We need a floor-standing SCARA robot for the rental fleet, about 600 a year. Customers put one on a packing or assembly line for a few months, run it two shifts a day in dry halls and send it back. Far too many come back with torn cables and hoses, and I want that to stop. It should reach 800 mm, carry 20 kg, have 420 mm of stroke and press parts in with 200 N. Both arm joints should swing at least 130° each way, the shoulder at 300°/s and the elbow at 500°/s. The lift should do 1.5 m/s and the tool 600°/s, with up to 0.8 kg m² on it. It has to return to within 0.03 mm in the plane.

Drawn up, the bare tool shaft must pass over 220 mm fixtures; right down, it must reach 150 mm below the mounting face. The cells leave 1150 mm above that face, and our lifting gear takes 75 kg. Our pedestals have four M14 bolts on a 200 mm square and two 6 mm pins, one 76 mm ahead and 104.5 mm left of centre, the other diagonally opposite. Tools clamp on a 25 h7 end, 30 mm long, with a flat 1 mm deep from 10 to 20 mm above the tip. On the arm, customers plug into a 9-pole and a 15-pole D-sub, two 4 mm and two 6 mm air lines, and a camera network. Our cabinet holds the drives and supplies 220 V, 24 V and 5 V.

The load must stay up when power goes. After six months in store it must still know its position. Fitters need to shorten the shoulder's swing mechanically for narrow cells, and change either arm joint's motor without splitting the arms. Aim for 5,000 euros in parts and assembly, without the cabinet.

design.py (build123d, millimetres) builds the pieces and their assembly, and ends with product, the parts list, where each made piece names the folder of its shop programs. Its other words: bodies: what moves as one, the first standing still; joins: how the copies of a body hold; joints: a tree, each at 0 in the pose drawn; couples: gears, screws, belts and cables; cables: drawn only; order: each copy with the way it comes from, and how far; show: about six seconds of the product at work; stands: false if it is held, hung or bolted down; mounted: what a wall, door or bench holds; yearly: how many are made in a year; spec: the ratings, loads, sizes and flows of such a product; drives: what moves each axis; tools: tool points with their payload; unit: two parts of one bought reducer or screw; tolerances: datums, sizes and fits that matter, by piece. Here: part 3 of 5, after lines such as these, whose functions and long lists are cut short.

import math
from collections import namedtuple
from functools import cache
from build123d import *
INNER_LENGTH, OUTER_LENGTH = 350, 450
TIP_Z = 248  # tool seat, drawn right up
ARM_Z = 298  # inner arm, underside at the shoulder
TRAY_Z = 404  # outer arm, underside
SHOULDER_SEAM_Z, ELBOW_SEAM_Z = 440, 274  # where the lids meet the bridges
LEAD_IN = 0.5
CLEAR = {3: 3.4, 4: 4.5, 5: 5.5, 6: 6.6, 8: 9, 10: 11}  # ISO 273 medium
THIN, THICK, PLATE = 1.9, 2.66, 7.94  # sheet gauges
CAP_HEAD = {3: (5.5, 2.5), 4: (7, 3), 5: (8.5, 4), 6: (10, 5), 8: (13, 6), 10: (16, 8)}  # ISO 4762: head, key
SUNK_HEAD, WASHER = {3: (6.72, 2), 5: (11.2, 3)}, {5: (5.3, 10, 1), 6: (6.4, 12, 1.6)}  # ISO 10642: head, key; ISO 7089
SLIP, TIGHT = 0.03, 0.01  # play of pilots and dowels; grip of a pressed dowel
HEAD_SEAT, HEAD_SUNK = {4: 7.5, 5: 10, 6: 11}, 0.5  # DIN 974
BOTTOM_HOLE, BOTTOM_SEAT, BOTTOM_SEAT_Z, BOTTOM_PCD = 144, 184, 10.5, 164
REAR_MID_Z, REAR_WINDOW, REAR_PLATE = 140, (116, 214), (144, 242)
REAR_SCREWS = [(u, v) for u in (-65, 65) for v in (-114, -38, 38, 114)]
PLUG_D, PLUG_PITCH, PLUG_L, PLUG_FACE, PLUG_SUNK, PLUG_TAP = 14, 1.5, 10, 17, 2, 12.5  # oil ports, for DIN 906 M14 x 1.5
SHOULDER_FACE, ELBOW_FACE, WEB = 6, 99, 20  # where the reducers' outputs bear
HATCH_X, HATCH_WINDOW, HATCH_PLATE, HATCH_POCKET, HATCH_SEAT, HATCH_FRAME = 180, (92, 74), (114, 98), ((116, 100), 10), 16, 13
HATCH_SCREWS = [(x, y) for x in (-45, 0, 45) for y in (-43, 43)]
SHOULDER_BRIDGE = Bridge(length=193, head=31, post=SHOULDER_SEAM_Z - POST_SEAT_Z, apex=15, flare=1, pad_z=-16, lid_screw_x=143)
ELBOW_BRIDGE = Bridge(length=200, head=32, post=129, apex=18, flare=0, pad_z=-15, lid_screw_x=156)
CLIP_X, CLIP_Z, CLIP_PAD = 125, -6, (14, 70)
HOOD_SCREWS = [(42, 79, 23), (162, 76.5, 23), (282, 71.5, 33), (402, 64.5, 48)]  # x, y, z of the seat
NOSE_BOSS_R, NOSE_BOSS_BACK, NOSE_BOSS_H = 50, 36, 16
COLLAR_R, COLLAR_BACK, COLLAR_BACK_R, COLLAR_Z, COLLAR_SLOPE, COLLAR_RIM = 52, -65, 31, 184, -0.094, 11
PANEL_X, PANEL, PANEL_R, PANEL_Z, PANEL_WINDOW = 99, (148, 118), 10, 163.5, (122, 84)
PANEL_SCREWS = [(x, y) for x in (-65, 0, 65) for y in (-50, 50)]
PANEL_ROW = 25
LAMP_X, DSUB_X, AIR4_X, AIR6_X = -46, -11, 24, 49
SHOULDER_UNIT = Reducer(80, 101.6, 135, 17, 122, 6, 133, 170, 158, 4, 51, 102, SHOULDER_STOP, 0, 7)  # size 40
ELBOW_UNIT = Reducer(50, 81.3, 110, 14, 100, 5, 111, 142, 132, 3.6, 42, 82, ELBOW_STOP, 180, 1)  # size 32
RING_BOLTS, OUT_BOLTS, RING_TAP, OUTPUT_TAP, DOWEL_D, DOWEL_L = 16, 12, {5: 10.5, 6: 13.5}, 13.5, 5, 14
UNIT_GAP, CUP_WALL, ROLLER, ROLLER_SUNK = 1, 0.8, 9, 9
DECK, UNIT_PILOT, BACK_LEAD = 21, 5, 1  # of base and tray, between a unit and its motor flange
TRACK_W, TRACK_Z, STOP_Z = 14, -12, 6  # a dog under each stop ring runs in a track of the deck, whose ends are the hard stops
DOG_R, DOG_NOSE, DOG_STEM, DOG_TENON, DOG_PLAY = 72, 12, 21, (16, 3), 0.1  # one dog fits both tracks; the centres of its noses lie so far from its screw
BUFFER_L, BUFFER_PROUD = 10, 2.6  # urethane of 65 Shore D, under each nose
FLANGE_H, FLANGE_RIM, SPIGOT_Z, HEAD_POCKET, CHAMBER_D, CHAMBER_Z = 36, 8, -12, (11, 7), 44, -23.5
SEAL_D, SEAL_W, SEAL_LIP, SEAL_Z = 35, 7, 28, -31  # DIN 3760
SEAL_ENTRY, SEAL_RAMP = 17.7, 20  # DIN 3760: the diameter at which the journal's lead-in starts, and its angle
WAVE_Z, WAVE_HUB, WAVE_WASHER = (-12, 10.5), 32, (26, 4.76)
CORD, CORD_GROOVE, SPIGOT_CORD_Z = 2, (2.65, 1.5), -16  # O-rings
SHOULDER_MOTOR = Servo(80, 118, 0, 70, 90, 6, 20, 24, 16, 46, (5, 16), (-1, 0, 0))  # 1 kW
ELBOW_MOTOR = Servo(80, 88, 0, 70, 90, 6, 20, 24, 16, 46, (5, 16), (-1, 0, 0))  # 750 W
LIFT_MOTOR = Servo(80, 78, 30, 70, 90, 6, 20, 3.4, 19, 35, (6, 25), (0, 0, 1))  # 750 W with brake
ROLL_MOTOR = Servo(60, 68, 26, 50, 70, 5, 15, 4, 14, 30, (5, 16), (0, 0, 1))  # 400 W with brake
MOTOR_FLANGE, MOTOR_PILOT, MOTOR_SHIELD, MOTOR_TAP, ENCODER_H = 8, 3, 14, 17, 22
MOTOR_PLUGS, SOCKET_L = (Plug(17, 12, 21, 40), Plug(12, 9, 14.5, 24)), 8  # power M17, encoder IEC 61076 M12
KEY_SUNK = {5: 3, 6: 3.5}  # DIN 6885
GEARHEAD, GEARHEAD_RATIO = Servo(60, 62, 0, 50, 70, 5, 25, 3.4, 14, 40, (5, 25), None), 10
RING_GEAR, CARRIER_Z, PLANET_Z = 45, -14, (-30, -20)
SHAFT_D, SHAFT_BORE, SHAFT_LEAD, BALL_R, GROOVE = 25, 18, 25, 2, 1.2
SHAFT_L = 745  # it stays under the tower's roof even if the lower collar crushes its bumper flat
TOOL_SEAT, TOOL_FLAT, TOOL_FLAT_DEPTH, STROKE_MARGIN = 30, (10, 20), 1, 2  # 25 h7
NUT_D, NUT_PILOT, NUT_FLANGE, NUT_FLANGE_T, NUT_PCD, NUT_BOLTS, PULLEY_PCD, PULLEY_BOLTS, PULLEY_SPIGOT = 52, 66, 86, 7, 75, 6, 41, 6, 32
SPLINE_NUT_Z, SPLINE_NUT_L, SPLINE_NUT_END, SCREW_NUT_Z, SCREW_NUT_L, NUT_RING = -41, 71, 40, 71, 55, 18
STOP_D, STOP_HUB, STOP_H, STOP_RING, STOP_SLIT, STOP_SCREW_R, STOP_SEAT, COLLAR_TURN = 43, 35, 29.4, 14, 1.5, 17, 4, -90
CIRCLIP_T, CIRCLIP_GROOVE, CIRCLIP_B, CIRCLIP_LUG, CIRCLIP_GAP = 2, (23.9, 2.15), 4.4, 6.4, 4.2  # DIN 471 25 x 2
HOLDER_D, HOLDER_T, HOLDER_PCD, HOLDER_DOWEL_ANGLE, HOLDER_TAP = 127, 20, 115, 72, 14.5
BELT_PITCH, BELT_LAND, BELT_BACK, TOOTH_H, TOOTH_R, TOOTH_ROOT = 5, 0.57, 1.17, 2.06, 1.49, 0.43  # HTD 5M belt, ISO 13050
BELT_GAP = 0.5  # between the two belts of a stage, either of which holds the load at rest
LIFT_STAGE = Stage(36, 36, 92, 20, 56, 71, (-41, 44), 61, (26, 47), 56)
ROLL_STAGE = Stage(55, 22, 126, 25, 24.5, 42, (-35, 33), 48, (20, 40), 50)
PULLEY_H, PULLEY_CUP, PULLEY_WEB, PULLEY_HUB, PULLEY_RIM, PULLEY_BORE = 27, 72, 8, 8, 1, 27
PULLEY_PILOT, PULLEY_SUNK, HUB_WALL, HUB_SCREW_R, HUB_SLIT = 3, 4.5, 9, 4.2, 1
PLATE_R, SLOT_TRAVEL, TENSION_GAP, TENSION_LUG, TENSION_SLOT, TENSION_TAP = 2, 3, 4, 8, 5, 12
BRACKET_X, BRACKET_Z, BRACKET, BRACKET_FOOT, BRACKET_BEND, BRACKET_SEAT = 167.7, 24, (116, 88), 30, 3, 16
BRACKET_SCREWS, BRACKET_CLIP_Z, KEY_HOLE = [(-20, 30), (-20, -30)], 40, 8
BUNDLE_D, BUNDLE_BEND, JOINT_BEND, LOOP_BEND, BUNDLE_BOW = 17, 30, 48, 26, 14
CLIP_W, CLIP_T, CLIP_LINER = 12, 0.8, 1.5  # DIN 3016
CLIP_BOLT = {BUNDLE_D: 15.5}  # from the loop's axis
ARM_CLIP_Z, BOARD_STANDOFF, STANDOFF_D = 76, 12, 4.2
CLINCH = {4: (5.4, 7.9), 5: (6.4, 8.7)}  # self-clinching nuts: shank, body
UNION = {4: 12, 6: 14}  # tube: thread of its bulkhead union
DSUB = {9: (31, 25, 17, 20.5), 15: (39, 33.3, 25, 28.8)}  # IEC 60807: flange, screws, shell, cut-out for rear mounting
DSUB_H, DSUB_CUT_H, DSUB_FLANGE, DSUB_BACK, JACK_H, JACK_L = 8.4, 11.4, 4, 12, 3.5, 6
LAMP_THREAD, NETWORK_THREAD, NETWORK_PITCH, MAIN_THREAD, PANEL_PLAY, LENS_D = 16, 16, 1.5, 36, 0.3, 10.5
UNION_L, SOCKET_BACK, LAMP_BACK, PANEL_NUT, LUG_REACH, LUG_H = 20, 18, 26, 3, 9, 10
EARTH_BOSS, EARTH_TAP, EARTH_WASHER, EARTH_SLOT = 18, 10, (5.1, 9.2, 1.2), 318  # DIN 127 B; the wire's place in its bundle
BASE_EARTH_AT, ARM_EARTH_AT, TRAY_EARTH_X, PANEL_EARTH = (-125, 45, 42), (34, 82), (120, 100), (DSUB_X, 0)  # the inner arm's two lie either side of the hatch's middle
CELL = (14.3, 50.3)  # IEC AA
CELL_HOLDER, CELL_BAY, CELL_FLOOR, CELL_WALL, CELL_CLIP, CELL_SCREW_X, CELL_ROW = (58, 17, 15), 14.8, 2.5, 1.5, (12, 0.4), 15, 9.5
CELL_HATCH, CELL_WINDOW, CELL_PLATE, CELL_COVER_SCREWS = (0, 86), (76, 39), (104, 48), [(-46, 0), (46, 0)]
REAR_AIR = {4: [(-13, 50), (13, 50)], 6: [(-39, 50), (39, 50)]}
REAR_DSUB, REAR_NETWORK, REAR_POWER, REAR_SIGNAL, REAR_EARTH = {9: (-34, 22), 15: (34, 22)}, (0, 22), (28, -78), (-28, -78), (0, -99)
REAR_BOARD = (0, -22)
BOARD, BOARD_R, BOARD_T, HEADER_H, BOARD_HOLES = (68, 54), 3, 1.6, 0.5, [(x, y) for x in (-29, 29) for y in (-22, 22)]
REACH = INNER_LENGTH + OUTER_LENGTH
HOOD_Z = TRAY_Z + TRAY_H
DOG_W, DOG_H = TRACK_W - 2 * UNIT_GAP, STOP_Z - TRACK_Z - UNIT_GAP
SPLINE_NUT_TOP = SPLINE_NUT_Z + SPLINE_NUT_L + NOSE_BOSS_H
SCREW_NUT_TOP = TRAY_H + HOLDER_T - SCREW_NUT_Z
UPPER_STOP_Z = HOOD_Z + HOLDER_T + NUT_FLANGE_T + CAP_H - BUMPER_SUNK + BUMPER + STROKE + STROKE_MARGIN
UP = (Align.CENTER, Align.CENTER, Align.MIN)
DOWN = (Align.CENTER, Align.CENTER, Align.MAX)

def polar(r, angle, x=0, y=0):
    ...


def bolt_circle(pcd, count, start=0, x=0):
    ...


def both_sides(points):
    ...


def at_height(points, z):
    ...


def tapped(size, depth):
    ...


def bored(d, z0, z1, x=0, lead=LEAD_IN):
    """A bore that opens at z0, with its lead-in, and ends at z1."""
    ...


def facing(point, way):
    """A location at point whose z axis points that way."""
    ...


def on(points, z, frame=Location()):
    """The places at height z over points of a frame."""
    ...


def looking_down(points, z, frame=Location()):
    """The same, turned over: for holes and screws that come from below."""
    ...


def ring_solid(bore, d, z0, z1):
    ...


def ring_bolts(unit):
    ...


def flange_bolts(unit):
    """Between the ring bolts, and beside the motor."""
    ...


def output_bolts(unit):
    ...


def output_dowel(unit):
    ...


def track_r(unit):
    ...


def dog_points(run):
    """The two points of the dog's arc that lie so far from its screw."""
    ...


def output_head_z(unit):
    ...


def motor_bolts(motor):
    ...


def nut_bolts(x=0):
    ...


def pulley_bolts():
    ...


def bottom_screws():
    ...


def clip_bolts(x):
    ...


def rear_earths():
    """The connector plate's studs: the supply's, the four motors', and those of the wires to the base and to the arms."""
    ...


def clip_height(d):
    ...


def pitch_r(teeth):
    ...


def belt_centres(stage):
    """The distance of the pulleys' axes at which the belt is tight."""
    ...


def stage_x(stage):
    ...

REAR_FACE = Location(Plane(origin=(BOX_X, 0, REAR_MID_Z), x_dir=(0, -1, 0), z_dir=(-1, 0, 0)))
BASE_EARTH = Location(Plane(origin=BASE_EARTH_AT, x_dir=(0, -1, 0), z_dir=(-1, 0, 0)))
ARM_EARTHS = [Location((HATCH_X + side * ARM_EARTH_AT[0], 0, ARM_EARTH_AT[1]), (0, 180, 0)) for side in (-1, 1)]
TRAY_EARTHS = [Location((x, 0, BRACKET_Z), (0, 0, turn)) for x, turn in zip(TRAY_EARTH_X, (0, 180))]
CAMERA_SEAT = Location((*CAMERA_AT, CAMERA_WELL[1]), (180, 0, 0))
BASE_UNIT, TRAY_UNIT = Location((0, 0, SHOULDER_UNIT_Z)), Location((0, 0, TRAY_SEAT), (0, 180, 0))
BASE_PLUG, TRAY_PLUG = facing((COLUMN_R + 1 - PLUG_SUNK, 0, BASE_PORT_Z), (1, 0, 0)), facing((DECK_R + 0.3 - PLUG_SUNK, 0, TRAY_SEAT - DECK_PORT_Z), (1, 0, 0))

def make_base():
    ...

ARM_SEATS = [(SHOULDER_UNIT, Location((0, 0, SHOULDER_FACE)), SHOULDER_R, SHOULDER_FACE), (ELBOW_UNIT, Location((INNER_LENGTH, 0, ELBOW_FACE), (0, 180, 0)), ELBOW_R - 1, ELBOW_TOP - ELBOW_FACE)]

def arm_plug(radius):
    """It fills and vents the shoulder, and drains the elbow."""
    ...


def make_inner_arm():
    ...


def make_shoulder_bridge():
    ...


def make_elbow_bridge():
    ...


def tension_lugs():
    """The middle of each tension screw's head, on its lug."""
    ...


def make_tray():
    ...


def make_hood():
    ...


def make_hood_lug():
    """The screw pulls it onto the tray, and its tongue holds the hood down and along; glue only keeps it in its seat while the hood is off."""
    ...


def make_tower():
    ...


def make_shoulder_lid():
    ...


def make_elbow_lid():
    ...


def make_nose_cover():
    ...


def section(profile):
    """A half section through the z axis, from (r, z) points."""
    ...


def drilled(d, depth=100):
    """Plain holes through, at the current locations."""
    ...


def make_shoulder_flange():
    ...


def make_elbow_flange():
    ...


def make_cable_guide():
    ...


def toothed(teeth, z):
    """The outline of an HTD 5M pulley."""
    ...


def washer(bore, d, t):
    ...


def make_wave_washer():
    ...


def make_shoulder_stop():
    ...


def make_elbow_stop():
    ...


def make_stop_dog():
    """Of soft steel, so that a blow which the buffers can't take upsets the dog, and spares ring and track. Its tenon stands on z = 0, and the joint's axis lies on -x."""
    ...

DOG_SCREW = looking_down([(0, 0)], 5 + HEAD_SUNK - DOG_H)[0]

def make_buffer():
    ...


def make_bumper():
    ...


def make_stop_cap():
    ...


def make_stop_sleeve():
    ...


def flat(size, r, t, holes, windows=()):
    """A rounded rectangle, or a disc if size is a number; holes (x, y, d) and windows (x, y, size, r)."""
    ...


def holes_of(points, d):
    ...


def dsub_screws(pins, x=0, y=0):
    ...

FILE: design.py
def dsub_windows(places):
    """The plug's shell enters the cut-out, which runs on as a slot for the two screws."""
    return [(*places[pins], size, r) for pins in DSUB for size, r in (((DSUB[pins][3], DSUB_CUT_H), 3.3), ((DSUB[pins][1] + CLEAR[3], CLEAR[3]), 1.5))]


def board_standoffs():
    return [(REAR_BOARD[0] + x, REAR_BOARD[1] + y) for x, y in BOARD_HOLES]


def cell_cover_nuts():
    return [(CELL_HATCH[0] + u, CELL_HATCH[1] + v) for u, v in CELL_COVER_SCREWS]


def cell_holder_screws():
    return both_sides([(side * CELL_SCREW_X, CELL_ROW) for side in (1, -1)])


# Each flat piece: outline, corner radius, thickness, holes, windows
PANEL_AIR = {4: both_sides([(AIR4_X, PANEL_ROW)]), 6: both_sides([(AIR6_X, PANEL_ROW)])}
PANEL_DSUB, PANEL_LAMP, PANEL_BUTTON = {9: (DSUB_X, PANEL_ROW), 15: (DSUB_X, -PANEL_ROW)}, (LAMP_X, -PANEL_ROW), (LAMP_X, PANEL_ROW)
USER_PANEL = (PANEL, PANEL_R, THIN,
              [*holes_of(PANEL_SCREWS, CLEAR[4]), *holes_of([PANEL_LAMP, PANEL_BUTTON], LAMP_THREAD + PANEL_PLAY), (*PANEL_EARTH, 5), *[(*p, UNION[d] + PANEL_PLAY) for d in UNION for p in PANEL_AIR[d]]],
              dsub_windows(PANEL_DSUB))
CONNECTOR_PLATE = (REAR_PLATE, 6, THICK,
                   [*holes_of(REAR_SCREWS, CLEAR[4]), *holes_of([REAR_POWER, REAR_SIGNAL], MAIN_THREAD + PANEL_PLAY), (*REAR_NETWORK, NETWORK_THREAD + PANEL_PLAY), *[(*p, UNION[d] + PANEL_PLAY) for d in UNION for p in REAR_AIR[d]],
                    *holes_of(board_standoffs(), STANDOFF_D), *holes_of(rear_earths(), 5), *holes_of(cell_cover_nuts(), CLINCH[4][0])], [*dsub_windows(REAR_DSUB), (*CELL_HATCH, CELL_WINDOW, 4)])
CELL_COVER = (CELL_PLATE, 6, THICK, holes_of(CELL_COVER_SCREWS, CLEAR[4]), [])
BOTTOM_COVER = (BOTTOM_SEAT - 2, 0, THICK, holes_of(bottom_screws(), CLEAR[4]), [])
HATCH_COVER = (HATCH_PLATE, 9, THICK, holes_of(HATCH_SCREWS, CLEAR[4]), [])


def make_user_panel():
    return flat(*USER_PANEL)


def make_connector_plate():
    return flat(*CONNECTOR_PLATE)


def make_cell_cover():
    """Both cells come out with it."""
    with BuildPart() as cover:
        add(flat(*CELL_COVER))
        with at_height(cell_holder_screws(), 0):
            drilled(3)
    return cover.part


def make_bottom_cover():
    return flat(*BOTTOM_COVER)


def make_hatch_cover():
    return flat(*HATCH_COVER)


def make_encoder_board():
    return flat(BOARD, BOARD_R, BOARD_T, holes_of(BOARD_HOLES, 3.2))


def bracket_holes():
    """In the upright: y, z, d. A key reaches the roll's tension screws through the outer two."""
    return [(y, BRACKET_CLIP_Z, CLINCH[5][0]) for _, y in clip_bolts(0)] + [(y, z - BRACKET_Z, KEY_HOLE) for _, y, z in tension_lugs()[2:]]


def make_harness_bracket():
    """The foot lies on z = 0, and the face with the cable clamps on x = 0."""
    width, height = BRACKET
    with BuildPart() as bracket:
        with BuildSketch(Plane.XZ) as side:
            Polygon((-BRACKET_FOOT, 0), (0, 0), (0, height), (-THICK, height), (-THICK, THICK), (-BRACKET_FOOT, THICK), align=None)
            fillet(side.vertices().sort_by_distance((0, 0, 0))[0], BRACKET_BEND + THICK)
            fillet(side.vertices().sort_by_distance((-THICK, THICK, 0))[0], BRACKET_BEND)
        extrude(amount=width / 2, both=True)
        fillet(bracket.edges().filter_by(Axis.X).group_by(Axis.Z)[-1] + bracket.edges().filter_by(Axis.Z).group_by(Axis.X)[0], PLATE_R)
        with at_height(BRACKET_SCREWS, 0):
            drilled(CLEAR[5], THICK + 1)
        for y, z, d in bracket_holes():
            with Locations(facing((0, y, z), (1, 0, 0))):
                drilled(d, THICK + 1)
    return bracket.part


# ================================================================ bought units
def revolved(*profiles):
    with BuildPart() as body:
        for profile in profiles:
            revolve(section(profile), Axis.Z)
    return body.part


def groove(bore, z, way):
    """Section points of an O-ring's groove in a face at z, from the axis outward; it goes in that way."""
    r, (width, depth) = (bore + CORD) / 2, CORD_GROOVE
    return [(r - width / 2, z), (r - width / 2, z + way * depth), (r + width / 2, z + way * depth), (r + width / 2, z)]


def cord_bores(unit):
    """The O-rings that keep the oil in: on the flange's spigot, under the circular spline and on the flexspline's brim."""
    return {"flange": unit.bore - 2 * CORD, "seat": unit.bore + 2 * CORD, "output": unit.out_pcd - 7 * CORD}


def circular_spline(unit):
    teeth, pilot = unit.teeth_d / 2 + 0.1, (unit.pilot - SLIP) / 2
    with BuildPart() as ring:
        revolve(section([(teeth, 0), *groove(cord_bores(unit)["seat"], 0, 1), (pilot - LEAD_IN, 0), (pilot, LEAD_IN), (pilot, unit.ring_h), (teeth, unit.ring_h)]), Axis.Z)
        with at_height(ring_bolts(unit), 0):
            drilled(CLEAR[unit.bolt])
    return ring.part


def race(unit, grow=0):
    """The corners of the crossed rollers' section: outer, upper, inner, lower."""
    r, z, half = unit.race / 2, unit.height - unit.brim - ROLLER_SUNK, ROLLER / 2 + grow
    return [(r + half, z), (r, z + half), (r - half, z), (r, z - half)]


def inner_ring(unit):
    with BuildPart() as ring:
        add(ring_solid(unit.teeth_d + 3, unit.race - 0.6, unit.ring_h, unit.height - unit.brim - UNIT_GAP))
        revolve(section(race(unit, 0.02)), Axis.Z, mode=Mode.SUBTRACT)
        with at_height(ring_bolts(unit), unit.ring_h):
            Cylinder(unit.bolt / 2, RING_TAP[unit.bolt], align=UP, mode=Mode.SUBTRACT)
    return ring.part


def crossed_rollers(unit):
    return revolved(race(unit))


def output_holes(unit):
    with at_height(output_bolts(unit), 0):
        drilled(CLEAR[unit.bolt])
    with at_height(output_dowel(unit), unit.height):
        drilled(DOWEL_D, DOWEL_L / 2)


def output_ring(unit):
    with BuildPart() as ring:
        add(ring_solid(unit.race + 0.6, unit.out_d - SLIP, unit.ring_h + UNIT_GAP, unit.height - unit.brim))
        revolve(section(race(unit, 0.05)), Axis.Z, mode=Mode.SUBTRACT)
        output_holes(unit)
    return ring.part


def flexspline(unit):
    """Shaped like a hat: the brim is held between the output ring and the arm."""
    r, rim, top, low, cord = unit.teeth_d / 2, (unit.out_d - SLIP) / 2, unit.height, unit.height - unit.brim, cord_bores(unit)["output"]
    inner, brim, web = r - 2 * CUP_WALL, cord / 2 - CORD, low + UNIT_GAP
    with BuildPart() as hat:
        revolve(section([(inner, UNIT_GAP), (r, UNIT_GAP), (r, unit.ring_h), (inner + CUP_WALL, unit.ring_h + 2), (inner + CUP_WALL, web - 2), (inner + CUP_WALL + 2, web), (brim - 2, web), (brim, low), (rim, low),
                         (rim, top - LEAD_IN), (rim - LEAD_IN, top), *groove(cord, top, -1)[::-1], (brim, top), (brim - 2, web + CUP_WALL), (inner + 2.5, web + CUP_WALL), (inner, web - 1.7)]), Axis.Z)
        output_holes(unit)
    return hat.part


def hub_bore(motor):
    """The keyed bore for a motor's shaft, through the current location."""
    width = motor.key[0]
    drilled(motor.shaft + SLIP)
    Box(motor.shaft / 2 + width - KEY_SUNK[width] + 0.3, width + SLIP, 200, align=(Align.MIN, Align.CENTER, Align.CENTER), mode=Mode.SUBTRACT)


def wave_generator(unit, motor):
    """The elliptical cam with its thin ball bearing, on a keyed hub."""
    long, (low, seat), top = unit.teeth_d / 2 - 2 * CUP_WALL - 0.05, WAVE_Z, unit.ring_h - UNIT_GAP
    with BuildPart() as cam:
        with BuildSketch(Plane.XY.offset(2 * UNIT_GAP)):
            Ellipse(long, long - unit.teeth_d / unit.ratio)
        extrude(amount=top - 2 * UNIT_GAP)
        add([ring_solid(2 * long - 15, 2 * long - 7, top - 3, top), ring_solid(0, 2 * long - 24, seat - 3, top)], mode=Mode.SUBTRACT)
        with Locations((0, 0, low)):
            Cylinder(WAVE_HUB / 2, seat - low, align=UP)
        hub_bore(motor)
    return cam.part


def key_place(motor):
    """Where the key lies in its shaft."""
    return Location(Plane(origin=(motor.shaft / 2 - KEY_SUNK[motor.key[0]], 0, motor.reach - 2 - motor.key[1] / 2), x_dir=(0, 0, 1), z_dir=(1, 0, 0)))


def parallel_key(width, length):
    with BuildPart() as key:
        with BuildSketch():
            SlotOverall(length, width)
        extrude(amount=width)
        chamfer(key.faces().sort_by(Axis.Z)[0].edges() + key.faces().sort_by(Axis.Z)[-1].edges(), 0.3)
    return key.part


def keyed_shaft(motor, inside):
    """A shaft end with its keyway, on a body whose section is given from the journal back. A journal that runs in a lip seal has its lead-in."""
    r, journal = motor.shaft / 2, motor.journal / 2
    entry, angle = (SEAL_ENTRY / 2, SEAL_RAMP) if motor in (SHOULDER_MOTOR, ELBOW_MOTOR) else (journal - 0.3, 45)
    lead_in = [(entry, motor.shoulder), (journal, motor.shoulder - (journal - entry) / math.tan(math.radians(angle)))]
    with BuildPart() as shaft:
        revolve(section([(0, motor.reach), (r - LEAD_IN, motor.reach), (r, motor.reach - LEAD_IN), (r, motor.shoulder), *lead_in, *inside]), Axis.Z)
        with BuildSketch(Plane(key_place(motor))):
            SlotOverall(motor.key[1], motor.key[0])
        extrude(amount=motor.key[0], mode=Mode.SUBTRACT)
    return shaft.part


def socket_places(motor):
    """The faces of a servo's power and encoder sockets."""
    end = -motor.frame - motor.brake
    return [facing((0, side * (motor.square / 2 + plug.out), z), motor.leads) * Pos(0, 0, plug.thread / 2 + 1) for plug, side, z in zip(MOTOR_PLUGS, (-1, 1), (end + MOTOR_SHIELD, end - ENCODER_H / 2))]


def angled_socket(motor, k, root):
    """A socket's threaded barrel and the block that carries it, out from y = root."""
    place, r = socket_places(motor)[k], MOTOR_PLUGS[k].thread / 2
    p = (place * Pos(0, 0, -r - 1)).position
    with BuildPart() as socket:
        with Locations((0, math.copysign((root + abs(p.Y) + r + 1) / 2, p.Y), p.Z)):
            Box(2 * r + 2, abs(p.Y) + r + 1 - root, 2 * r + 2)
        with Locations(place):
            Cylinder(r, SOCKET_L, align=UP)
    return socket.part


def square_case(motor, length):
    """A square case with its pilot; the corners are turned off."""
    with BuildPart() as case:
        with BuildSketch():
            Rectangle(motor.square, motor.square)
            Circle(motor.pcd / 2 + motor.bolt + 2, mode=Mode.INTERSECT)
        extrude(amount=-length)
        Cylinder((motor.pilot - SLIP) / 2, MOTOR_PILOT, align=UP)
        chamfer(case.edges().sort_by(Axis.Z)[-1], LEAD_IN)
    return case.part


def bearing_zs(motor):
    return 1 - MOTOR_SHIELD, 1 - motor.frame


def servo_frame(motor):
    length, notch, room = motor.frame + motor.brake, 2 * motor.bolt + 6, motor.square - 10
    with BuildPart() as frame:
        add(square_case(motor, length))
        with BuildSketch(Plane.XY.offset(-MOTOR_FLANGE)):
            with Locations(*bolt_circle(motor.pcd + 2 * math.sqrt(2) * 3, 4, 45)):
                RectangleRounded(notch, notch, motor.bolt, mode=Mode.ADD)
        extrude(amount=-length, mode=Mode.SUBTRACT)
        with at_height(motor_bolts(motor), 0):
            drilled(CLEAR[motor.bolt], MOTOR_FLANGE + 1)
        add([ring_solid(0, room, MOTOR_SHIELD - motor.frame, -MOTOR_SHIELD), ring_solid(0, motor.journal + 1, -length, MOTOR_PILOT), *[ring_solid(0, 2 * motor.journal + 2, z, z + MOTOR_SHIELD - 2) for z in bearing_zs(motor)]], mode=Mode.SUBTRACT)
        if motor.brake:
            add(ring_solid(0, room, 2 - length, -motor.frame - 1), mode=Mode.SUBTRACT)
        add(angled_socket(motor, 0, motor.square / 2 - 1))
    return frame.part


def servo_stator(motor):
    """The laminated core, with the ends of its winding."""
    bore, core, low, top = motor.square / 4 + 0.4, motor.square / 2 - 5, MOTOR_SHIELD + 1 - motor.frame, -MOTOR_SHIELD - 1
    return revolved([(bore + 2, low), (core - 3, low), (core - 3, low + 6), (core, low + 6), (core, top - 6), (core - 3, top - 6), (core - 3, top), (bore + 2, top), (bore + 2, top - 6), (bore, top - 6), (bore, low + 6), (bore + 2, low + 6)])


def servo_bearings(motor):
    r, width = motor.journal / 2 + 0.02, MOTOR_SHIELD - 2
    outer, shield = motor.journal + 1, [r + 3, motor.journal - 2]
    return revolved(*[[(r, z), (shield[0], z), (shield[0], z + 0.5), (shield[1], z + 0.5), (shield[1], z), (outer, z), (outer, z + width), (shield[1], z + width), (shield[1], z + width - 0.5),
                       (shield[0], z + width - 0.5), (shield[0], z + width), (r, z + width)] for z in bearing_zs(motor)])


def servo_rotor(motor):
    """Shaft, magnet pack and the encoder's code disc."""
    r, pack, end = motor.journal / 2, motor.square / 4, -motor.frame - motor.brake
    front, back = 0.95 - MOTOR_SHIELD, MOTOR_SHIELD - 0.95 - motor.frame
    with BuildPart() as rotor:
        add(keyed_shaft(motor, [(r, -MOTOR_SHIELD - 0.05), (r + 2.5, -MOTOR_SHIELD - 0.05), (r + 2.5, front - 8), (pack, front - 8), (pack, back + 8), (r + 2.5, back + 8), (r + 2.5, back + 1), (r, back + 1),
                                (r, end), (4, end), (4, end - 8), (pack, end - 8), (pack, end - 9), (0, end - 9)]))
        if not motor.brake:
            with Locations((0, 0, motor.reach)):
                tapped(5, 14)
    return rotor.part


def servo_brake(motor):
    """The spring-applied brake: coil body, armature and friction disc."""
    low, top, r, bore = 2 - motor.frame - motor.brake, -motor.frame - 1, motor.square / 2 - 5, motor.journal / 2 + 0.1
    return revolved([(bore + 2, low), (r, low), (r, top - 9), (r - 2, top - 9), (r - 2, top - 8.5), (r, top - 8.5), (r, top - 5), (r - 6, top - 5), (r - 6, top - 2), (r, top - 2), (r, top), (bore, top), (bore, top - 5), (bore + 2, top - 5)])


def servo_encoder(motor):
    top, r = -motor.frame - motor.brake, motor.square / 2 - 8
    with BuildPart() as cap:
        revolve(section([(r, top), (r, top - ENCODER_H + 4), (r - 4, top - ENCODER_H), (0, top - ENCODER_H), (0, top - ENCODER_H + 2), (r - 5, top - ENCODER_H + 2), (r - 2, top - ENCODER_H + 5),
                         (r - 2, top - 12), (3, top - 12), (3, top - 10.4), (r - 2, top - 10.4), (r - 2, top)]), Axis.Z)
        add(angled_socket(motor, 1, r - 1.5))
    return cap.part


def motor_plug(plug):
    d, length, r = plug.d, plug.length, plug.thread / 2
    return revolved([(r, 0.5), (d / 2, 0.5), (d / 2, 10), (r, 10), (r, 11), (r + 0.5, 11), (r + 0.5, length - 6), (r - 1.5, length), (0, length), (0, SOCKET_L), (r, SOCKET_L)])


def hub_screw(motor):
    """The seat of a clamping hub's screw, opposite the key; the hub's end lies on z = 0."""
    return facing((-motor.shaft / 2 - HUB_SCREW_R, -STOP_SEAT, PULLEY_HUB / 2), (0, -1, 0))


def clamping_hub(motor):
    """It is slit along one side, and half way across behind the screw. It grips the shaft, so that the key has no play to take up."""
    r = motor.shaft / 2 + HUB_WALL
    with BuildPart() as hub:
        Cylinder(r, PULLEY_HUB, align=UP)
        Box(r, HUB_SLIT, PULLEY_HUB, align=(Align.MAX, Align.CENTER, Align.MIN), mode=Mode.SUBTRACT)
        with Locations((0, 0, PULLEY_HUB)):
            Box(r, 2 * r, HUB_SLIT / 2, align=(Align.MAX, Align.CENTER, Align.MAX), mode=Mode.SUBTRACT)
        with Locations((HEAD_SEAT[4] / 2 - motor.shaft / 2 - HUB_SCREW_R, -STOP_SEAT, 0)):
            Box(r, r, PULLEY_HUB, align=(Align.MAX, Align.MAX, Align.MIN), mode=Mode.SUBTRACT)
        with Locations(hub_screw(motor)):
            drilled(CLEAR[4], STOP_SEAT)
            drilled(4, 2 * r)
    return hub.part


SUN_HUB = Location((0, 0, ROLL_MOTOR.shoulder - GEARHEAD.frame))


def make_gearhead_case():
    g = GEARHEAD
    with BuildPart() as case:
        add(square_case(g, g.frame))
        add([ring_solid(0, g.journal + 0.06, -g.frame, MOTOR_PILOT), ring_solid(0, RING_GEAR, -g.frame, CARRIER_Z + 0.05), bored(g.pilot, -g.frame, MOTOR_PILOT + 0.5 - g.frame)], mode=Mode.SUBTRACT)
        with Locations(*on(motor_bolts(g), 0), *looking_down(motor_bolts(g), -g.frame)):
            tapped(g.bolt, 12)
        with Locations(SUN_HUB * hub_screw(ROLL_MOTOR)):
            Cylinder(KEY_HOLE / 2, g.square, align=UP, mode=Mode.SUBTRACT)
    return case.part


def make_gearhead_carrier():
    """The output shaft, with the carrier and its three planets."""
    r, sun = GEARHEAD.journal / 2, RING_GEAR / (GEARHEAD_RATIO - 1)
    with BuildPart() as carrier:
        add(keyed_shaft(GEARHEAD, [(r, CARRIER_Z), (RING_GEAR / 2 - 2, CARRIER_Z), (RING_GEAR / 2 - 2, PLANET_Z[1]), (0, PLANET_Z[1])]))
        with at_height(bolt_circle((RING_GEAR + sun) / 2, 3), PLANET_Z[0]):
            Cylinder((RING_GEAR - sun) / 4 - 0.1, PLANET_Z[1] - PLANET_Z[0], align=UP)
    return carrier.part


def make_gearhead_sun():
    """The sun gear on the hub that clamps the motor's shaft."""
    end, sun = ROLL_MOTOR.reach + 0.3 - GEARHEAD.frame, RING_GEAR / (GEARHEAD_RATIO - 1)
    with BuildPart() as gear:
        add([clamping_hub(ROLL_MOTOR).moved(SUN_HUB), ring_solid(0, 2 * ROLL_MOTOR.shaft, SUN_HUB.position.Z + PULLEY_HUB, end)])
        hub_bore(ROLL_MOTOR)
        add([ring_solid(0, 2 * ROLL_MOTOR.shaft, end, PLANET_Z[0] - 0.1), ring_solid(0, sun, PLANET_Z[0] - 0.1, PLANET_Z[1] - 0.1)])
    return gear.part


def motor_pulley(stage, motor):
    """The hub's end lies on z = 0."""
    face, flange = stage.width + 1, pitch_r(stage.motor_teeth) + 2.5
    with BuildPart() as pulley:
        extrude(toothed(stage.motor_teeth, PULLEY_HUB + PULLEY_RIM), face, (0, 0, 1))
        add(clamping_hub(motor))
        with Locations((0, 0, PULLEY_HUB), (0, 0, PULLEY_HUB + PULLEY_RIM + face)):
            Cylinder(flange, PULLEY_RIM, align=UP)
        hub_bore(motor)
    return pulley.part


def timing_belt(stage):
    """Two belts of half the stage's width, side by side, about the nut's pulley at the origin and the motor's on -x."""
    large, small, centres = pitch_r(stage.nut_teeth), pitch_r(stage.motor_teeth), belt_centres(stage)
    wrap, length = math.pi / 2 + math.asin((large - small) / centres), stage.belt_teeth * BELT_PITCH
    run = centres * math.sin(wrap)

    def point(s, out):
        s = (s + length / 2) % length - length / 2
        side, s = math.copysign(1, s), abs(s)
        gone = min(max(s - large * wrap, 0), run) / run
        angle = min(s / large, wrap) + max(s - large * wrap - run, 0) / small
        r = large + (small - large) * gone + out
        return Vector(r * math.cos(angle) - centres * gone, side * r * math.sin(angle), -(stage.width + BELT_GAP) / 2)

    a, b, sunk = large * wrap, large * wrap + run, TOOTH_H - TOOTH_R - TOOTH_ROOT
    half = math.sqrt((TOOTH_R + TOOTH_ROOT) ** 2 - sunk ** 2)
    slope = math.degrees(math.atan2(sunk, half))
    root = [polar(TOOTH_ROOT, 90 + k * (90 + slope) / 2, half, -BELT_LAND - TOOTH_ROOT) for k in range(3)]
    tooth = [*[(-u, v) for u, v in root], (0, -BELT_LAND - TOOTH_H), *root[::-1], (BELT_PITCH - half, -BELT_LAND)]
    back = [Edge.make_three_point_arc(*[point(s, BELT_BACK) for s in (-a, 0, a)]), Edge.make_line(point(a, BELT_BACK), point(b, BELT_BACK)),
            Edge.make_three_point_arc(*[point(s, BELT_BACK) for s in (b, length / 2, -b)]), Edge.make_line(point(-b, BELT_BACK), point(-a, BELT_BACK))]
    teeth = []
    for s in range(0, length, BELT_PITCH):
        p = [point(s + u, v) for u, v in tooth]
        teeth += [*[Edge.make_three_point_arc(*p[k:k + 3]) for k in (0, 2, 4)], Edge.make_line(*p[6:])]
    with BuildPart() as belt:
        extrude(Face(Wire(back), [Wire(teeth)]), stage.width / 2, (0, 0, 1))
        add(belt.part.moved(Pos(0, 0, stage.width / 2 + BELT_GAP)))
    return belt.part


def make_shaft():
    """The ball screw spline's shaft, from its tool seat (25 h7) up: one helical and four straight ball tracks, which all run out of the upper end."""
    r, track, first = SHAFT_D / 2, SHAFT_D / 2 + BALL_R - GROOVE, TOOL_SEAT + STOP_H - SHAFT_LEAD
    turn = Solid.sweep(Face(Wire.make_circle(BALL_R, Plane((track, 0, 0), z_dir=(0, 1, 0)))), Edge.make_helix(SHAFT_LEAD, SHAFT_LEAD, track), is_frenet=True)
    with BuildPart() as shaft:
        revolve(section([(SHAFT_BORE / 2, 0), (r - LEAD_IN, 0), (r, LEAD_IN), (r, SHAFT_L - LEAD_IN), (r - LEAD_IN, SHAFT_L), (SHAFT_BORE / 2, SHAFT_L)]), Axis.Z)
        with Locations(*[(0, 0, first + k * SHAFT_LEAD) for k in range(math.ceil((SHAFT_L + BALL_R - first) / SHAFT_LEAD))]):
            add(turn, mode=Mode.SUBTRACT)
        with at_height(bolt_circle(2 * track + 0.4, 4, 45), TOOL_SEAT):
            Cylinder(BALL_R, SHAFT_L, align=UP, mode=Mode.SUBTRACT)
        with Locations((r, 0, TOOL_FLAT[0])):
            Box(2 * TOOL_FLAT_DEPTH, SHAFT_D, TOOL_FLAT[1] - TOOL_FLAT[0], align=UP, mode=Mode.SUBTRACT)
        top = UPPER_STOP_Z + STOP_RING + CIRCLIP_T - TIP_Z
        add(ring_solid(CIRCLIP_GROOVE[0], SHAFT_D + 1, top - CIRCLIP_GROOVE[1], top), mode=Mode.SUBTRACT)
    return shaft.part


def nut_races(z):
    """The two rows of a rotary nut's own bearing, as a rib on the nut, beside the seat of its flange at z."""
    return [(NUT_D / 2 - SLIP, z - 4), (NUT_D / 2 + 3, z - 1), (NUT_D / 2 + 3, z + 11), (NUT_D / 2 - SLIP, z + 14)]


def nut_ring():
    """The outer ring of either nut: the flange's seat lies on z = 0, the pilot above it."""
    pilot, bore = (NUT_PILOT - SLIP) / 2, NUT_D / 2 + 0.05
    with BuildPart() as ring:
        revolve(section([(bore, -NUT_FLANGE_T), (NUT_FLANGE / 2, -NUT_FLANGE_T), (NUT_FLANGE / 2, 0), (pilot, 0), (pilot, NUT_RING - LEAD_IN), (pilot - LEAD_IN, NUT_RING), (bore, NUT_RING),
                         *[(r + 0.05 + SLIP, z) for r, z in nut_races(0)[::-1]]]), Axis.Z)
        with at_height(nut_bolts(), 0):
            drilled(CLEAR[5])
    return ring.part


def rotary_nut(low, top, end_d, recess):
    """A nut in its ring's coordinates, with the pulley's threads in its upper end."""
    r, bore, step = NUT_D / 2 - SLIP, SHAFT_D / 2 + 0.03, 2 - NUT_FLANGE_T
    with BuildPart() as nut:
        revolve(section([(bore, low), (end_d / 2 - 1, low), (end_d / 2 - SLIP, low + 1), (end_d / 2 - SLIP, step - 1), (r, step), *nut_races(0), (r, top - LEAD_IN), (r - LEAD_IN, top), (bore, top)]), Axis.Z)
        if recess:
            add(bored(PULLEY_SPIGOT, top, top - PULLEY_PILOT - 0.5), mode=Mode.SUBTRACT)
        with at_height(pulley_bolts(), top):
            tapped(4, 10)
    return nut.part


def make_spline_nut():
    return rotary_nut(SPLINE_NUT_Z + NOSE_BOSS_H, SPLINE_NUT_TOP, SPLINE_NUT_END, False)


def make_screw_nut():
    return rotary_nut(SCREW_NUT_TOP - SCREW_NUT_L, SCREW_NUT_TOP, NUT_D, True)


def make_shaft_seal():
    r, h, w = SHOULDER_MOTOR.journal / 2, (SEAL_D - SHOULDER_MOTOR.journal) / 2, SEAL_W
    ring = [(0.93, 0), (1, 0.1), (1, 0.9), (0.93, 1), (0.76, 1), (0.72, 0.95), (0.72, 0.28)]
    lip = [(0.3, 0.28), (0.25, 0.42), (0.4, 0.56), (0.4, 0.76), (0.36, 0.88), (0.3, 0.95), (0.23, 0.95), (0, 0.72), (0.205, 0.28), (0.22, 0)]
    return revolved([(r + a * h, b * w) for a, b in ring] + [(r + a * w, b * w) for a, b in lip])


def clamp_band(d):
    """A cable clamp lies on z = 0 with its screw at the origin; the loop is at -x, its axis along y."""
    r = clip_height(d)
    with BuildPart() as band:
        with BuildSketch(Plane.XZ):
            with Locations((-CLIP_BOLT[d], 0)):
                Rectangle(CLIP_BOLT[d] + CLIP_W / 2, 2 * CLIP_T, align=Align.MIN)
            with Locations((-CLIP_BOLT[d], r)):
                Circle(r)
                Circle(r - CLIP_T, mode=Mode.SUBTRACT)
        extrude(amount=CLIP_W / 2, both=True)
        fillet(band.edges().filter_by(Axis.Z).group_by(Axis.X)[-1], 0.4 * CLIP_W)
        drilled(5.3, 2 * CLIP_T + 0.1)
    return band.part


def clamp_liner(d):
    with BuildPart() as liner:
        with BuildSketch(Plane.XZ):
            with Locations((-CLIP_BOLT[d], clip_height(d))):
                Circle(d / 2 + CLIP_LINER)
                Circle(d / 2, mode=Mode.SUBTRACT)
        extrude(amount=CLIP_W / 2 + 1, both=True)
    return liner.part


# Panel fittings: the panel's outer face lies on z = 0
def hexagon(across, z0, z1):
    with BuildSketch(Plane.XY.offset(z0)) as outline:
        RegularPolygon(across / 2, 6, major_radius=False)
    return Solid.extrude(outline.sketch.face(), (0, 0, z1 - z0))


def hex_nut(thread, across, t):
    with BuildPart() as nut:
        add(hexagon(across, 0, t))
        drilled(thread)
    return nut.part


def air_union(tube):
    r = UNION[tube] / 2
    with BuildPart() as union:
        add(hexagon(UNION[tube] + 3, 0, 4))
        revolve(section([(tube / 2, 9), (r - 1, 9), (r - 1, 7.5), (r - 2.5, 7.5), (r - 2.5, 6.5), (r - 1, 6.5), (r - 1, 4), (r, 4), (r, 4 - UNION_L), (r - 2.5, 4 - UNION_L), (r - 2.5, 1.5 - UNION_L), (r - 1, 1.5 - UNION_L),
                         (r - 1, -UNION_L), (tube / 2, -UNION_L)]), Axis.Z)
        drilled(tube)
    return union.part


def round_socket(thread, pins):
    """A circular connector: flange, coupling barrel and contacts outside, threaded body inside."""
    r, front = thread / 2, thread * 0.3 + 5
    with BuildPart() as socket:
        revolve(section([(0, -SOCKET_BACK), (r - 1, -SOCKET_BACK), (r, 1 - SOCKET_BACK), (r, 0), (r + 3, 0), (r + 3, 3), (r - 2, 3), (r - 2, front), (r - 3.5, front), (r - 3.5, 3), (0, 3)]), Axis.Z)
        with at_height(bolt_circle(thread * 0.55 - 4, pins), 3):
            Cylinder(0.6, front - 5, align=UP)
    return socket.part


def dsub(pins):
    """Its flange lies behind the panel, with its face on z = 0."""
    length, _, shell, _ = DSUB[pins]
    with BuildPart() as socket:
        with BuildSketch():
            RectangleRounded(length, DSUB_H + 4, 1.5)
        extrude(amount=-DSUB_FLANGE)
        with BuildSketch(Plane.XY.offset(-DSUB_BACK)) as outline:
            Trapezoid(shell, DSUB_H, 80)
            fillet(outline.vertices(), 2.4)
        extrude(amount=DSUB_BACK + 6)
        with at_height([((k - (pins - 1) / 2) * 1.37, 1.42 if k % 2 else -1.42) for k in range(pins)], 6):
            Cylinder(0.55, 4, align=DOWN, mode=Mode.SUBTRACT)
        with at_height(dsub_screws(pins), 0):
            drilled(3)
    return socket.part


def make_jack_screw():
    with BuildPart() as screw:
        add(hexagon(4.75, 0, JACK_H))
        Cylinder(1.5, JACK_L, align=DOWN)
        with Locations((0, 0, JACK_H)):
            Cylinder(1.42, JACK_H - 0.5, align=DOWN, mode=Mode.SUBTRACT)
    return screw.part


def make_lamp_bezel():
    r = LAMP_THREAD / 2
    return revolved([(0, -LAMP_BACK), (r - 0.4, -LAMP_BACK), (r, 0.4 - LAMP_BACK), (r, 0), (r + 1, 0), (r + 1, 1.3), (r + 0.3, 2), (LENS_D / 2, 2), (LENS_D / 2, -2), (0, -2)])


def make_lamp_lens():
    with BuildPart() as lens:
        with Locations((0, 0, -2)):
            Cylinder(LENS_D / 2, 5.8, align=UP)
        fillet(lens.edges().group_by(Axis.Z)[-1], 1.7)
    return lens.part


def make_brake_button():
    r = LAMP_THREAD / 2
    return revolved([(0, -LAMP_BACK), (r - 1, -LAMP_BACK), (r - 1, -15), (r, -15), (r, 0), (r + 1, 0), (r + 1, 1.2), (r + 0.2, 2), (r - 1.8, 2), (r - 1.8, 1), (r - 2, 1), (r - 2, 4), (r - 2.4, 4.4), (0, 4.4)])


def make_earth_lug():
    """A ring terminal whose barrel is bent up."""
    with BuildPart() as lug:
        with BuildSketch():
            Circle(4.75)
            Rectangle(LUG_REACH + 1, 4, align=(Align.MIN, Align.CENTER))
            Circle(2.65, mode=Mode.SUBTRACT)
        extrude(amount=CLIP_T)
        with Locations((LUG_REACH, 0, 0)):
            Cylinder(2.2, LUG_H, align=UP)
    return lug.part


def make_cell():
    r, length = CELL[0] / 2, CELL[1]
    return revolved([(0, 0), (r - 0.4, 0), (r, 0.5), (r, length - 1.7), (r - 0.4, length - 1.2), (2.55, length - 1.2), (2.55, length), (0, length)])


# A holder for one cell, which lies along x with its plus pole on +x
CELL_SEAT = Location((CELL_HOLDER[0] / 2 - CELL_WALL - 1 - CELL[1], 0, CELL_FLOOR + CELL[0] / 2), (0, 90, 0))


def make_cell_holder():
    """A tray with two fingers that snap over the cell."""
    (length, width, height), (finger, barb) = CELL_HOLDER, CELL_CLIP
    with BuildPart() as holder:
        Box(*CELL_HOLDER, align=UP)
        fillet(holder.edges().filter_by(Axis.Z), 1)
        with Locations((0, 0, CELL_FLOOR)):
            Box(length - 2 * CELL_WALL, CELL_BAY, height, align=UP, mode=Mode.SUBTRACT)
            Box(length - 8 * CELL_WALL, width, height, align=UP, mode=Mode.SUBTRACT)
        with BuildSketch(Plane.YZ):
            Rectangle(width, height - CELL_WALL, align=(Align.CENTER, Align.MIN))
            with Locations((0, CELL_SEAT.position.Z)):
                Circle(CELL_BAY / 2, mode=Mode.SUBTRACT)
            Rectangle(CELL[0] - 2 * barb, 2 * height, mode=Mode.SUBTRACT)
        extrude(amount=finger / 2, both=True)
        with Locations(*[(side * CELL_SCREW_X, 0, CELL_FLOOR) for side in (1, -1)]):
            CounterSinkHole(CLEAR[3] / 2, SUNK_HEAD[3][0] / 2, 2 * CELL_FLOOR, 90)
    return holder.part


def make_cell_contacts():
    plate, wire, pressed, r, end = 0.4, 0.7, 0.3, 5, CELL[1] + 1
    back = CELL_WALL - CELL_HOLDER[0] / 2 - CELL_SEAT.position.X
    minus = [(0, back), (r, back), (r, back + plate), (r - 0.5, back + plate), (r - 2, pressed), (r - 2 - wire, pressed), (r - 0.5 - wire, back + plate), (0, back + plate)]
    plus = [(0, CELL[1]), (2, CELL[1]), (2, end - plate), (r, end - plate), (r, end), (0, end)]
    with BuildPart() as contacts:
        with Locations(CELL_SEAT):
            add(revolved(minus, plus))
    return contacts.part


# ================================================================ standard parts
def screw(d, length, head, key, top):
    """A screw from its head's section, with a hexagon socket."""
    tip = 0.12 * d if d < 5 else min(0.6, 0.1 * d)
    with BuildPart() as part:
        revolve(section([(0, -length), (d / 2 - tip, -length), (d / 2, tip - length), *head, (0, top)]), Axis.Z)
        add(hexagon(key, top - 0.55 * min(d, top or d), top), mode=Mode.SUBTRACT)
    return part.part


@cache
def cap_screw(d, length):
    r = CAP_HEAD[d][0] / 2
    return screw(d, length, [(d / 2, 0), (r, 0), (r, 0.9 * d), (r - 0.09 * d, d)], CAP_HEAD[d][1], d)

@cache
def button_screw(d, length):
    r, h = 0.95 * d, 0.55 * d
    return screw(d, length, [(d / 2, 0), (r, 0), (r, 0.15 * h), (0.91 * r, 0.4 * h), (0.7 * r, 0.75 * h), (0.41 * r, h)], d * 0.625, h)


@cache
def sunk_screw(d, length):
    head, key = SUNK_HEAD[d]
    return screw(d, length, [(d / 2, (d - head) / 2), (head / 2, 0)], key, 0)


def make_circlip():
    """It sits on the groove's floor, and thins toward its two lugs."""
    inner, across = CIRCLIP_GROOVE[0] / 2, (CIRCLIP_GAP + CIRCLIP_B) / 2
    with BuildPart() as ring:
        with BuildSketch():
            with Locations((0, 0.2 * CIRCLIP_B)):
                Circle(inner + 0.8 * CIRCLIP_B)
            Rectangle(CIRCLIP_GAP + 2 * CIRCLIP_B, 2 * inner, align=(Align.CENTER, Align.MAX))
            Circle(inner + CIRCLIP_LUG, mode=Mode.INTERSECT)
            Circle(inner, mode=Mode.SUBTRACT)
            Rectangle(CIRCLIP_GAP, 2 * inner, align=(Align.CENTER, Align.MAX), mode=Mode.SUBTRACT)
            with Locations(*[(side * across, -inner - CIRCLIP_LUG / 2) for side in (1, -1)]):
                Circle(1, mode=Mode.SUBTRACT)
        extrude(amount=CIRCLIP_T)
    return ring.part


def taper_plug(d, length):
    return screw(d, length, [(d / 2, -0.5), (d / 2 - 0.5, 0)], d / 2, 0)


def make_lock_washer():
    with BuildPart() as ring:
        add(washer(*EARTH_WASHER))
        Box(EARTH_WASHER[1], 0.5, EARTH_WASHER[2], align=(Align.MIN, Align.CENTER, Align.MIN), mode=Mode.SUBTRACT)
    return ring.part


def make_dowel():
    r = DOWEL_D / 2
    return revolved([(0, 0), (r - 0.5, 0), (r, 0.5), (r, DOWEL_L - 0.5), (r - 0.5, DOWEL_L), (0, DOWEL_L)])


def o_ring(bore):
    with BuildPart() as ring:
        Torus((bore + CORD) / 2, CORD / 2)
    return ring.part


def insert(d, length):
    return revolved([(d / 2, 0), (d / 2, -length), (d / 2 + 0.5, -length), (d / 2 + 0.5, 0)])


def stud(length):
    return revolved([(0, 0), (2.5, 0), (2.5, length - 0.6), (1.9, length), (0, length)])


def clinch_nut(d):
    shank, body = CLINCH[d]
    return revolved([(d / 2, -0.9), (shank / 2, -0.9), (shank / 2, 0), (body / 2, 0), (body / 2, 2), (d / 2, 2)])


# ================================================================ where the pieces stand
FLIP = Rot(0, 180, 0)
ARM, TRAY, HOOD = Pos(0, 0, ARM_Z), Pos(INNER_LENGTH, 0, TRAY_Z), Pos(INNER_LENGTH, 0, HOOD_Z)
TOWER, NOSE = Pos(REACH, 0, HOOD_Z + COLLAR_Z), Pos(REACH, 0, TRAY_Z - NOSE_BOSS_H)
SHOULDER_TOP_FACE, ELBOW_LOW_FACE = Pos(0, 0, SHOULDER_SEAM_Z) * Rot(0, 0, 180), Pos(INNER_LENGTH, 0, ELBOW_SEAM_Z) * Rot(180, 0, 0)
BRIDGES = [(SHOULDER_BRIDGE, SHOULDER_TOP_FACE), (ELBOW_BRIDGE, ELBOW_LOW_FACE)]
J1, J2 = BASE_UNIT, TRAY * TRAY_UNIT
JOINTS = [(SHOULDER_UNIT, J1), (ELBOW_UNIT, J2)]
DOGS = [joint * Rot(0, 0, unit.lug + 180) * Pos(track_r(unit), 0, STOP_Z) for unit, joint in JOINTS]
LIFT_PLATE, ROLL_PLATE = (TRAY * Pos(stage_x(stage), 0, stage.seat) for stage in (LIFT_STAGE, ROLL_STAGE))
PLATES = [(LIFT_STAGE, LIFT_PLATE), (ROLL_STAGE, ROLL_PLATE)]
GEARHEAD_FACE = ROLL_PLATE * Pos(0, 0, PLATE) * FLIP
M1, M2, M3, M4 = J1 * Pos(0, 0, -FLANGE_H), J2 * Pos(0, 0, -FLANGE_H), LIFT_PLATE * Pos(0, 0, PLATE) * FLIP, GEARHEAD_FACE * Pos(0, 0, -GEARHEAD.frame)
MOTORS = [(SHOULDER_MOTOR, M1), (ELBOW_MOTOR, M2), (LIFT_MOTOR, M3), (ROLL_MOTOR, M4)]
LIFT_DRIVER, ROLL_DRIVER = M3 * Pos(0, 0, LIFT_MOTOR.shoulder), GEARHEAD_FACE * Pos(0, 0, GEARHEAD.shoulder)
HOLDER = Pos(REACH, 0, HOOD_Z)
SCREW_SEAT = HOLDER * Pos(0, 0, HOLDER_T) * FLIP
LIFT_PULLEY, ROLL_PULLEY = Pos(REACH, 0, TRAY_Z + SCREW_NUT_Z), NOSE * Pos(0, 0, SPLINE_NUT_TOP)
COLLARS = [Pos(REACH, 0, TIP_Z + TOOL_SEAT + STOP_H) * Rot(0, 0, COLLAR_TURN) * Rot(180, 0, 0), Pos(REACH, 0, UPPER_STOP_Z)]
SLEEVE, CAP = (seat * Pos(0, 0, -NUT_FLANGE_T) * FLIP for seat in (NOSE, SCREW_SEAT))
HUB_SCREWS = [LIFT_DRIVER * hub_screw(LIFT_MOTOR), ROLL_DRIVER * hub_screw(GEARHEAD), GEARHEAD_FACE * SUN_HUB * hub_screw(ROLL_MOTOR)]
PLUGS = [BASE_PLUG, *[ARM * seat * arm_plug(radius) for _, seat, radius, _ in ARM_SEATS], TRAY * TRAY_PLUG, *[ARM * seat * Pos(0, 0, WEB) for _, seat, *_ in ARM_SEATS]]
BRACKET_FOOT_AT = TRAY * Pos(BRACKET_X, 0, BRACKET_Z)
BRACKET_FACE = BRACKET_FOOT_AT * Location(Plane(origin=(0, 0, BRACKET_CLIP_Z), x_dir=(0, 0, 1), z_dir=(1, 0, 0)))
CAMERA_SOCKET = TRAY * CAMERA_SEAT
# The outer faces of the plates, with z pointing out of the robot
PANEL_FACE, REAR_OUT = HOOD * Pos(PANEL_X, 0, PANEL_Z + THIN), REAR_FACE * Pos(0, 0, THICK)
BOTTOM_OUT, HATCH_OUT = (place * Rot(180, 0, 0) * Pos(0, 0, THICK) for place in (Pos(0, 0, BOTTOM_SEAT_Z), ARM * Pos(HATCH_X, 0, HATCH_SEAT)))
ARM_CLAMPS = ARM * Pos(HATCH_X, 0, ARM_CLIP_Z) * Rot(180, 0, 0)
BOARD_AT = REAR_OUT * Pos(*REAR_BOARD, -BOARD_STANDOFF) * FLIP
CLAMPS = [frame * Pos(*p) * Rot(0, 0, math.copysign(90, p[1])) for frame in (*[face * Pos(CLIP_X, 0, CLIP_Z) for _, face in BRIDGES], ARM_CLAMPS, BRACKET_FACE) for p in clip_bolts(0)]
CELL_COVER_AT = REAR_OUT * Pos(*CELL_HATCH)
CELL_HOLDERS = [CELL_COVER_AT * FLIP * Rot(0, 0, turn) * Pos(0, CELL_ROW) for turn in (0, 180)]
# Each earth point takes one lug, whose barrel stands on its +x side: the studs of connector plate and user panel, and the screws of base, inner arm and outer arm
EARTH_STUDS = [place * Rot(0, 0, 180 * (u > 0)) for place, (u, _) in zip(looking_down(rear_earths(), -THICK, REAR_OUT), rear_earths())] + looking_down([PANEL_EARTH], -THIN, PANEL_FACE)
EARTH_POINTS = [*EARTH_STUDS, BASE_EARTH, *[ARM * place for place in ARM_EARTHS], *[TRAY * place for place in TRAY_EARTHS]]
EARTHS = {"connector plate": (7, 1), "panel": (1, 8), "base": (1, 9), "inner arm": (2, 10), "outer arm": (2, 12)}  # how many, and the number of the first
EARTH_HEADS = [place * Pos(0, 0, CLIP_T + EARTH_WASHER[2]) for place in EARTH_POINTS]
HOOD_SEATS = [TRAY * Pos(*p) * FLIP for p in both_sides(HOOD_SCREWS)]
NETWORK_SOCKETS = [CAMERA_SOCKET, REAR_OUT * Pos(*REAR_NETWORK)]


def fittings(panel, rear, z=0, behind=False):
    """Places on the user panel, then on the connector plate: over their outer faces, or behind them."""
    return on(panel, z - THIN * behind, PANEL_FACE) + on(rear, z - THICK * behind, REAR_OUT)


if __name__ == "__main__":
    U1, U2 = SHOULDER_UNIT, ELBOW_UNIT
    dowel, plug, seal, jack_screw, buffer, bumper = make_dowel(), taper_plug(PLUG_D, PLUG_L), make_shaft_seal(), make_jack_screw(), make_buffer(), make_bumper()
    guide, dog, wave_washer, ring, (power_plug, encoder_plug) = make_cable_guide(), make_stop_dog(), make_wave_washer(), nut_ring(), map(motor_plug, MOTOR_PLUGS)
    band, liner, cell_holder, cell_contacts, cell = clamp_band(BUNDLE_D), clamp_liner(BUNDLE_D), make_cell_holder(), make_cell_contacts(), make_cell()
    union4, union6, dsub9, dsub15, network_socket = air_union(4), air_union(6), dsub(9), dsub(15), round_socket(NETWORK_THREAD, 4)
    key, ring_washer, plain_washer, nut = parallel_key(*ROLL_MOTOR.key), washer(*WASHER[5]), washer(*WASHER[6]), hex_nut(5, 8, 4.7)
    nut12, nut14, nut16, nut36 = (hex_nut(d, d + 2 + d // 12, PANEL_NUT) for d in (UNION[4], UNION[6], LAMP_THREAD, MAIN_THREAD))
    board_standoff, bracket_nut, earth_lug, lock_washer, earth_stud = washer(3, STANDOFF_D, BOARD_STANDOFF), clinch_nut(5), make_earth_lug(), make_lock_washer(), stud(12)
    hood_lug, short_insert, small_insert, cover_nut = make_hood_lug(), insert(4, 6), insert(3, 5), clinch_nut(4)
    assembly = Compound(children=[
        Location() * make_base(),  # Base-1
        ARM * make_inner_arm(),  # Inner arm-1
        TRAY * make_tray(),  # Outer arm-1
        SHOULDER_TOP_FACE * make_shoulder_bridge(),  # Shoulder bridge-1
        SHOULDER_TOP_FACE * make_shoulder_lid(),  # Shoulder lid-1
        ELBOW_LOW_FACE * make_elbow_bridge(),  # Elbow bridge-1
        ELBOW_LOW_FACE * make_elbow_lid(),  # Elbow lid-1
        HOOD * make_hood(),  # Hood-1
        TOWER * make_tower(),  # Tower-1
        NOSE * make_nose_cover(),  # Nose cover-1
        J1 * make_shoulder_flange(),  # Shoulder motor flange-1
        J1 * circular_spline(U1),  # Shoulder circular spline-1
        J1 * inner_ring(U1),  # Shoulder inner ring-1
        J1 * crossed_rollers(U1),  # Shoulder crossed rollers-1
        J1 * output_ring(U1),  # Shoulder output ring-1
        J1 * flexspline(U1),  # Shoulder flexspline-1
        J1 * wave_generator(U1, SHOULDER_MOTOR),  # Shoulder wave generator-1
        J1 * Pos(0, 0, SPIGOT_CORD_Z) * o_ring(cord_bores(U1)["flange"]),  # Shoulder flange O-ring-1
        J1 * Pos(0, 0, CORD_GROOVE[1] / 2) * o_ring(cord_bores(U1)["seat"]),  # Shoulder seat O-ring-1
        J1 * Pos(0, 0, U1.height - CORD_GROOVE[1] / 2) * o_ring(cord_bores(U1)["output"]),  # Shoulder output O-ring-1
        J1 * Rot(0, 0, U1.lug) * make_shoulder_stop(),  # Shoulder stop-1
        *[place * cap_screw(6, 50) for place in looking_down(output_bolts(U1), output_head_z(U1), J1)],  # Shoulder output screw
        *[place * cap_screw(6, 30) for place in looking_down(flange_bolts(U1), -FLANGE_H, J1)],  # Shoulder flange screw
        *[place * cap_screw(6, 50) for place in looking_down(ring_bolts(U1), -DECK, J1)],  # Shoulder ring screw
        M1 * servo_frame(SHOULDER_MOTOR),  # Shoulder motor frame-1
        M1 * servo_stator(SHOULDER_MOTOR),  # Shoulder motor stator-1
        M1 * servo_rotor(SHOULDER_MOTOR),  # Shoulder motor rotor-1
        M1 * servo_bearings(SHOULDER_MOTOR),  # Shoulder motor bearings-1
        M1 * servo_encoder(SHOULDER_MOTOR),  # Shoulder encoder-1
        J2 * make_elbow_flange(),  # Elbow motor flange-1
        J2 * circular_spline(U2),  # Elbow circular spline-1
        J2 * inner_ring(U2),  # Elbow inner ring-1
        J2 * crossed_rollers(U2),  # Elbow crossed rollers-1
        J2 * output_ring(U2),  # Elbow output ring-1
        J2 * flexspline(U2),  # Elbow flexspline-1
        J2 * wave_generator(U2, ELBOW_MOTOR),  # Elbow wave generator-1
        J2 * Pos(0, 0, SPIGOT_CORD_Z) * o_ring(cord_bores(U2)["flange"]),  # Elbow flange O-ring-1
        J2 * Pos(0, 0, CORD_GROOVE[1] / 2) * o_ring(cord_bores(U2)["seat"]),  # Elbow seat O-ring-1
        J2 * Pos(0, 0, U2.height - CORD_GROOVE[1] / 2) * o_ring(cord_bores(U2)["output"]),  # Elbow output O-ring-1
        J2 * Rot(0, 0, U2.lug) * make_elbow_stop(),  # Elbow stop-1
        *[place * cap_screw(5, 40) for place in looking_down(output_bolts(U2), output_head_z(U2), J2)],  # Elbow output screw
        *[place * cap_screw(5, 30) for place in looking_down(flange_bolts(U2), -FLANGE_H, J2)],  # Elbow flange screw
        *[place * ring_washer for place in looking_down(ring_bolts(U2), -DECK, J2)],  # Elbow ring washer
        *[place * cap_screw(5, 45) for place in looking_down(ring_bolts(U2), -DECK - WASHER[5][2], J2)],  # Elbow ring screw
        M2 * servo_frame(ELBOW_MOTOR),  # Elbow motor frame-1
        M2 * servo_stator(ELBOW_MOTOR),  # Elbow motor stator-1
        M2 * servo_rotor(ELBOW_MOTOR),  # Elbow motor rotor-1
        M2 * servo_bearings(ELBOW_MOTOR),  # Elbow motor bearings-1
        M2 * servo_encoder(ELBOW_MOTOR),  # Elbow encoder-1
        *[joint * Pos(0, 0, SEAL_Z) * seal for joint in (J1, J2)],  # Shaft seal
        *[joint * Pos(0, 0, WAVE_Z[1]) * wave_washer for joint in (J1, J2)],  # Wave generator washer
        *[joint * Pos(0, 0, WAVE_Z[1] + WAVE_WASHER[1]) * cap_screw(5, 16) for joint in (J1, J2)],  # Wave generator screw
        *[place * dog for place in DOGS],  # Stop dog
        *[place * DOG_SCREW * cap_screw(5, 20) for place in DOGS],  # Dog screw
        *[place * buffer for seat in DOGS for place in on(dog_points(DOG_NOSE + BUFFER_PROUD), -DOG_H, seat)],  # Stop buffer
        *[place * cap_screw(6, 20) for motor, face in MOTORS[:2] for place in looking_down(motor_bolts(motor), -MOTOR_FLANGE, face)],  # Joint motor screw
        *[place * dowel for unit, joint in JOINTS for place in on(output_dowel(unit), unit.height - DOWEL_L / 2, joint)],  # Output dowel
        *[face * key_place(motor) * key for motor, face in MOTORS if motor.key == ROLL_MOTOR.key],  # Motor key
        *[place * plug for place in PLUGS],  # Oil plug
        Pos(REACH, 0, TIP_Z) * make_shaft(),  # Shaft-1
        NOSE * ring,  # Spline nut ring-1
        NOSE * make_spline_nut(),  # Spline nut-1
        SCREW_SEAT * ring,  # Screw nut ring-1
        SCREW_SEAT * make_screw_nut(),  # Screw nut-1
        SLEEVE * make_stop_sleeve(),  # Stop sleeve-1
        CAP * make_stop_cap(),  # Stop cap-1
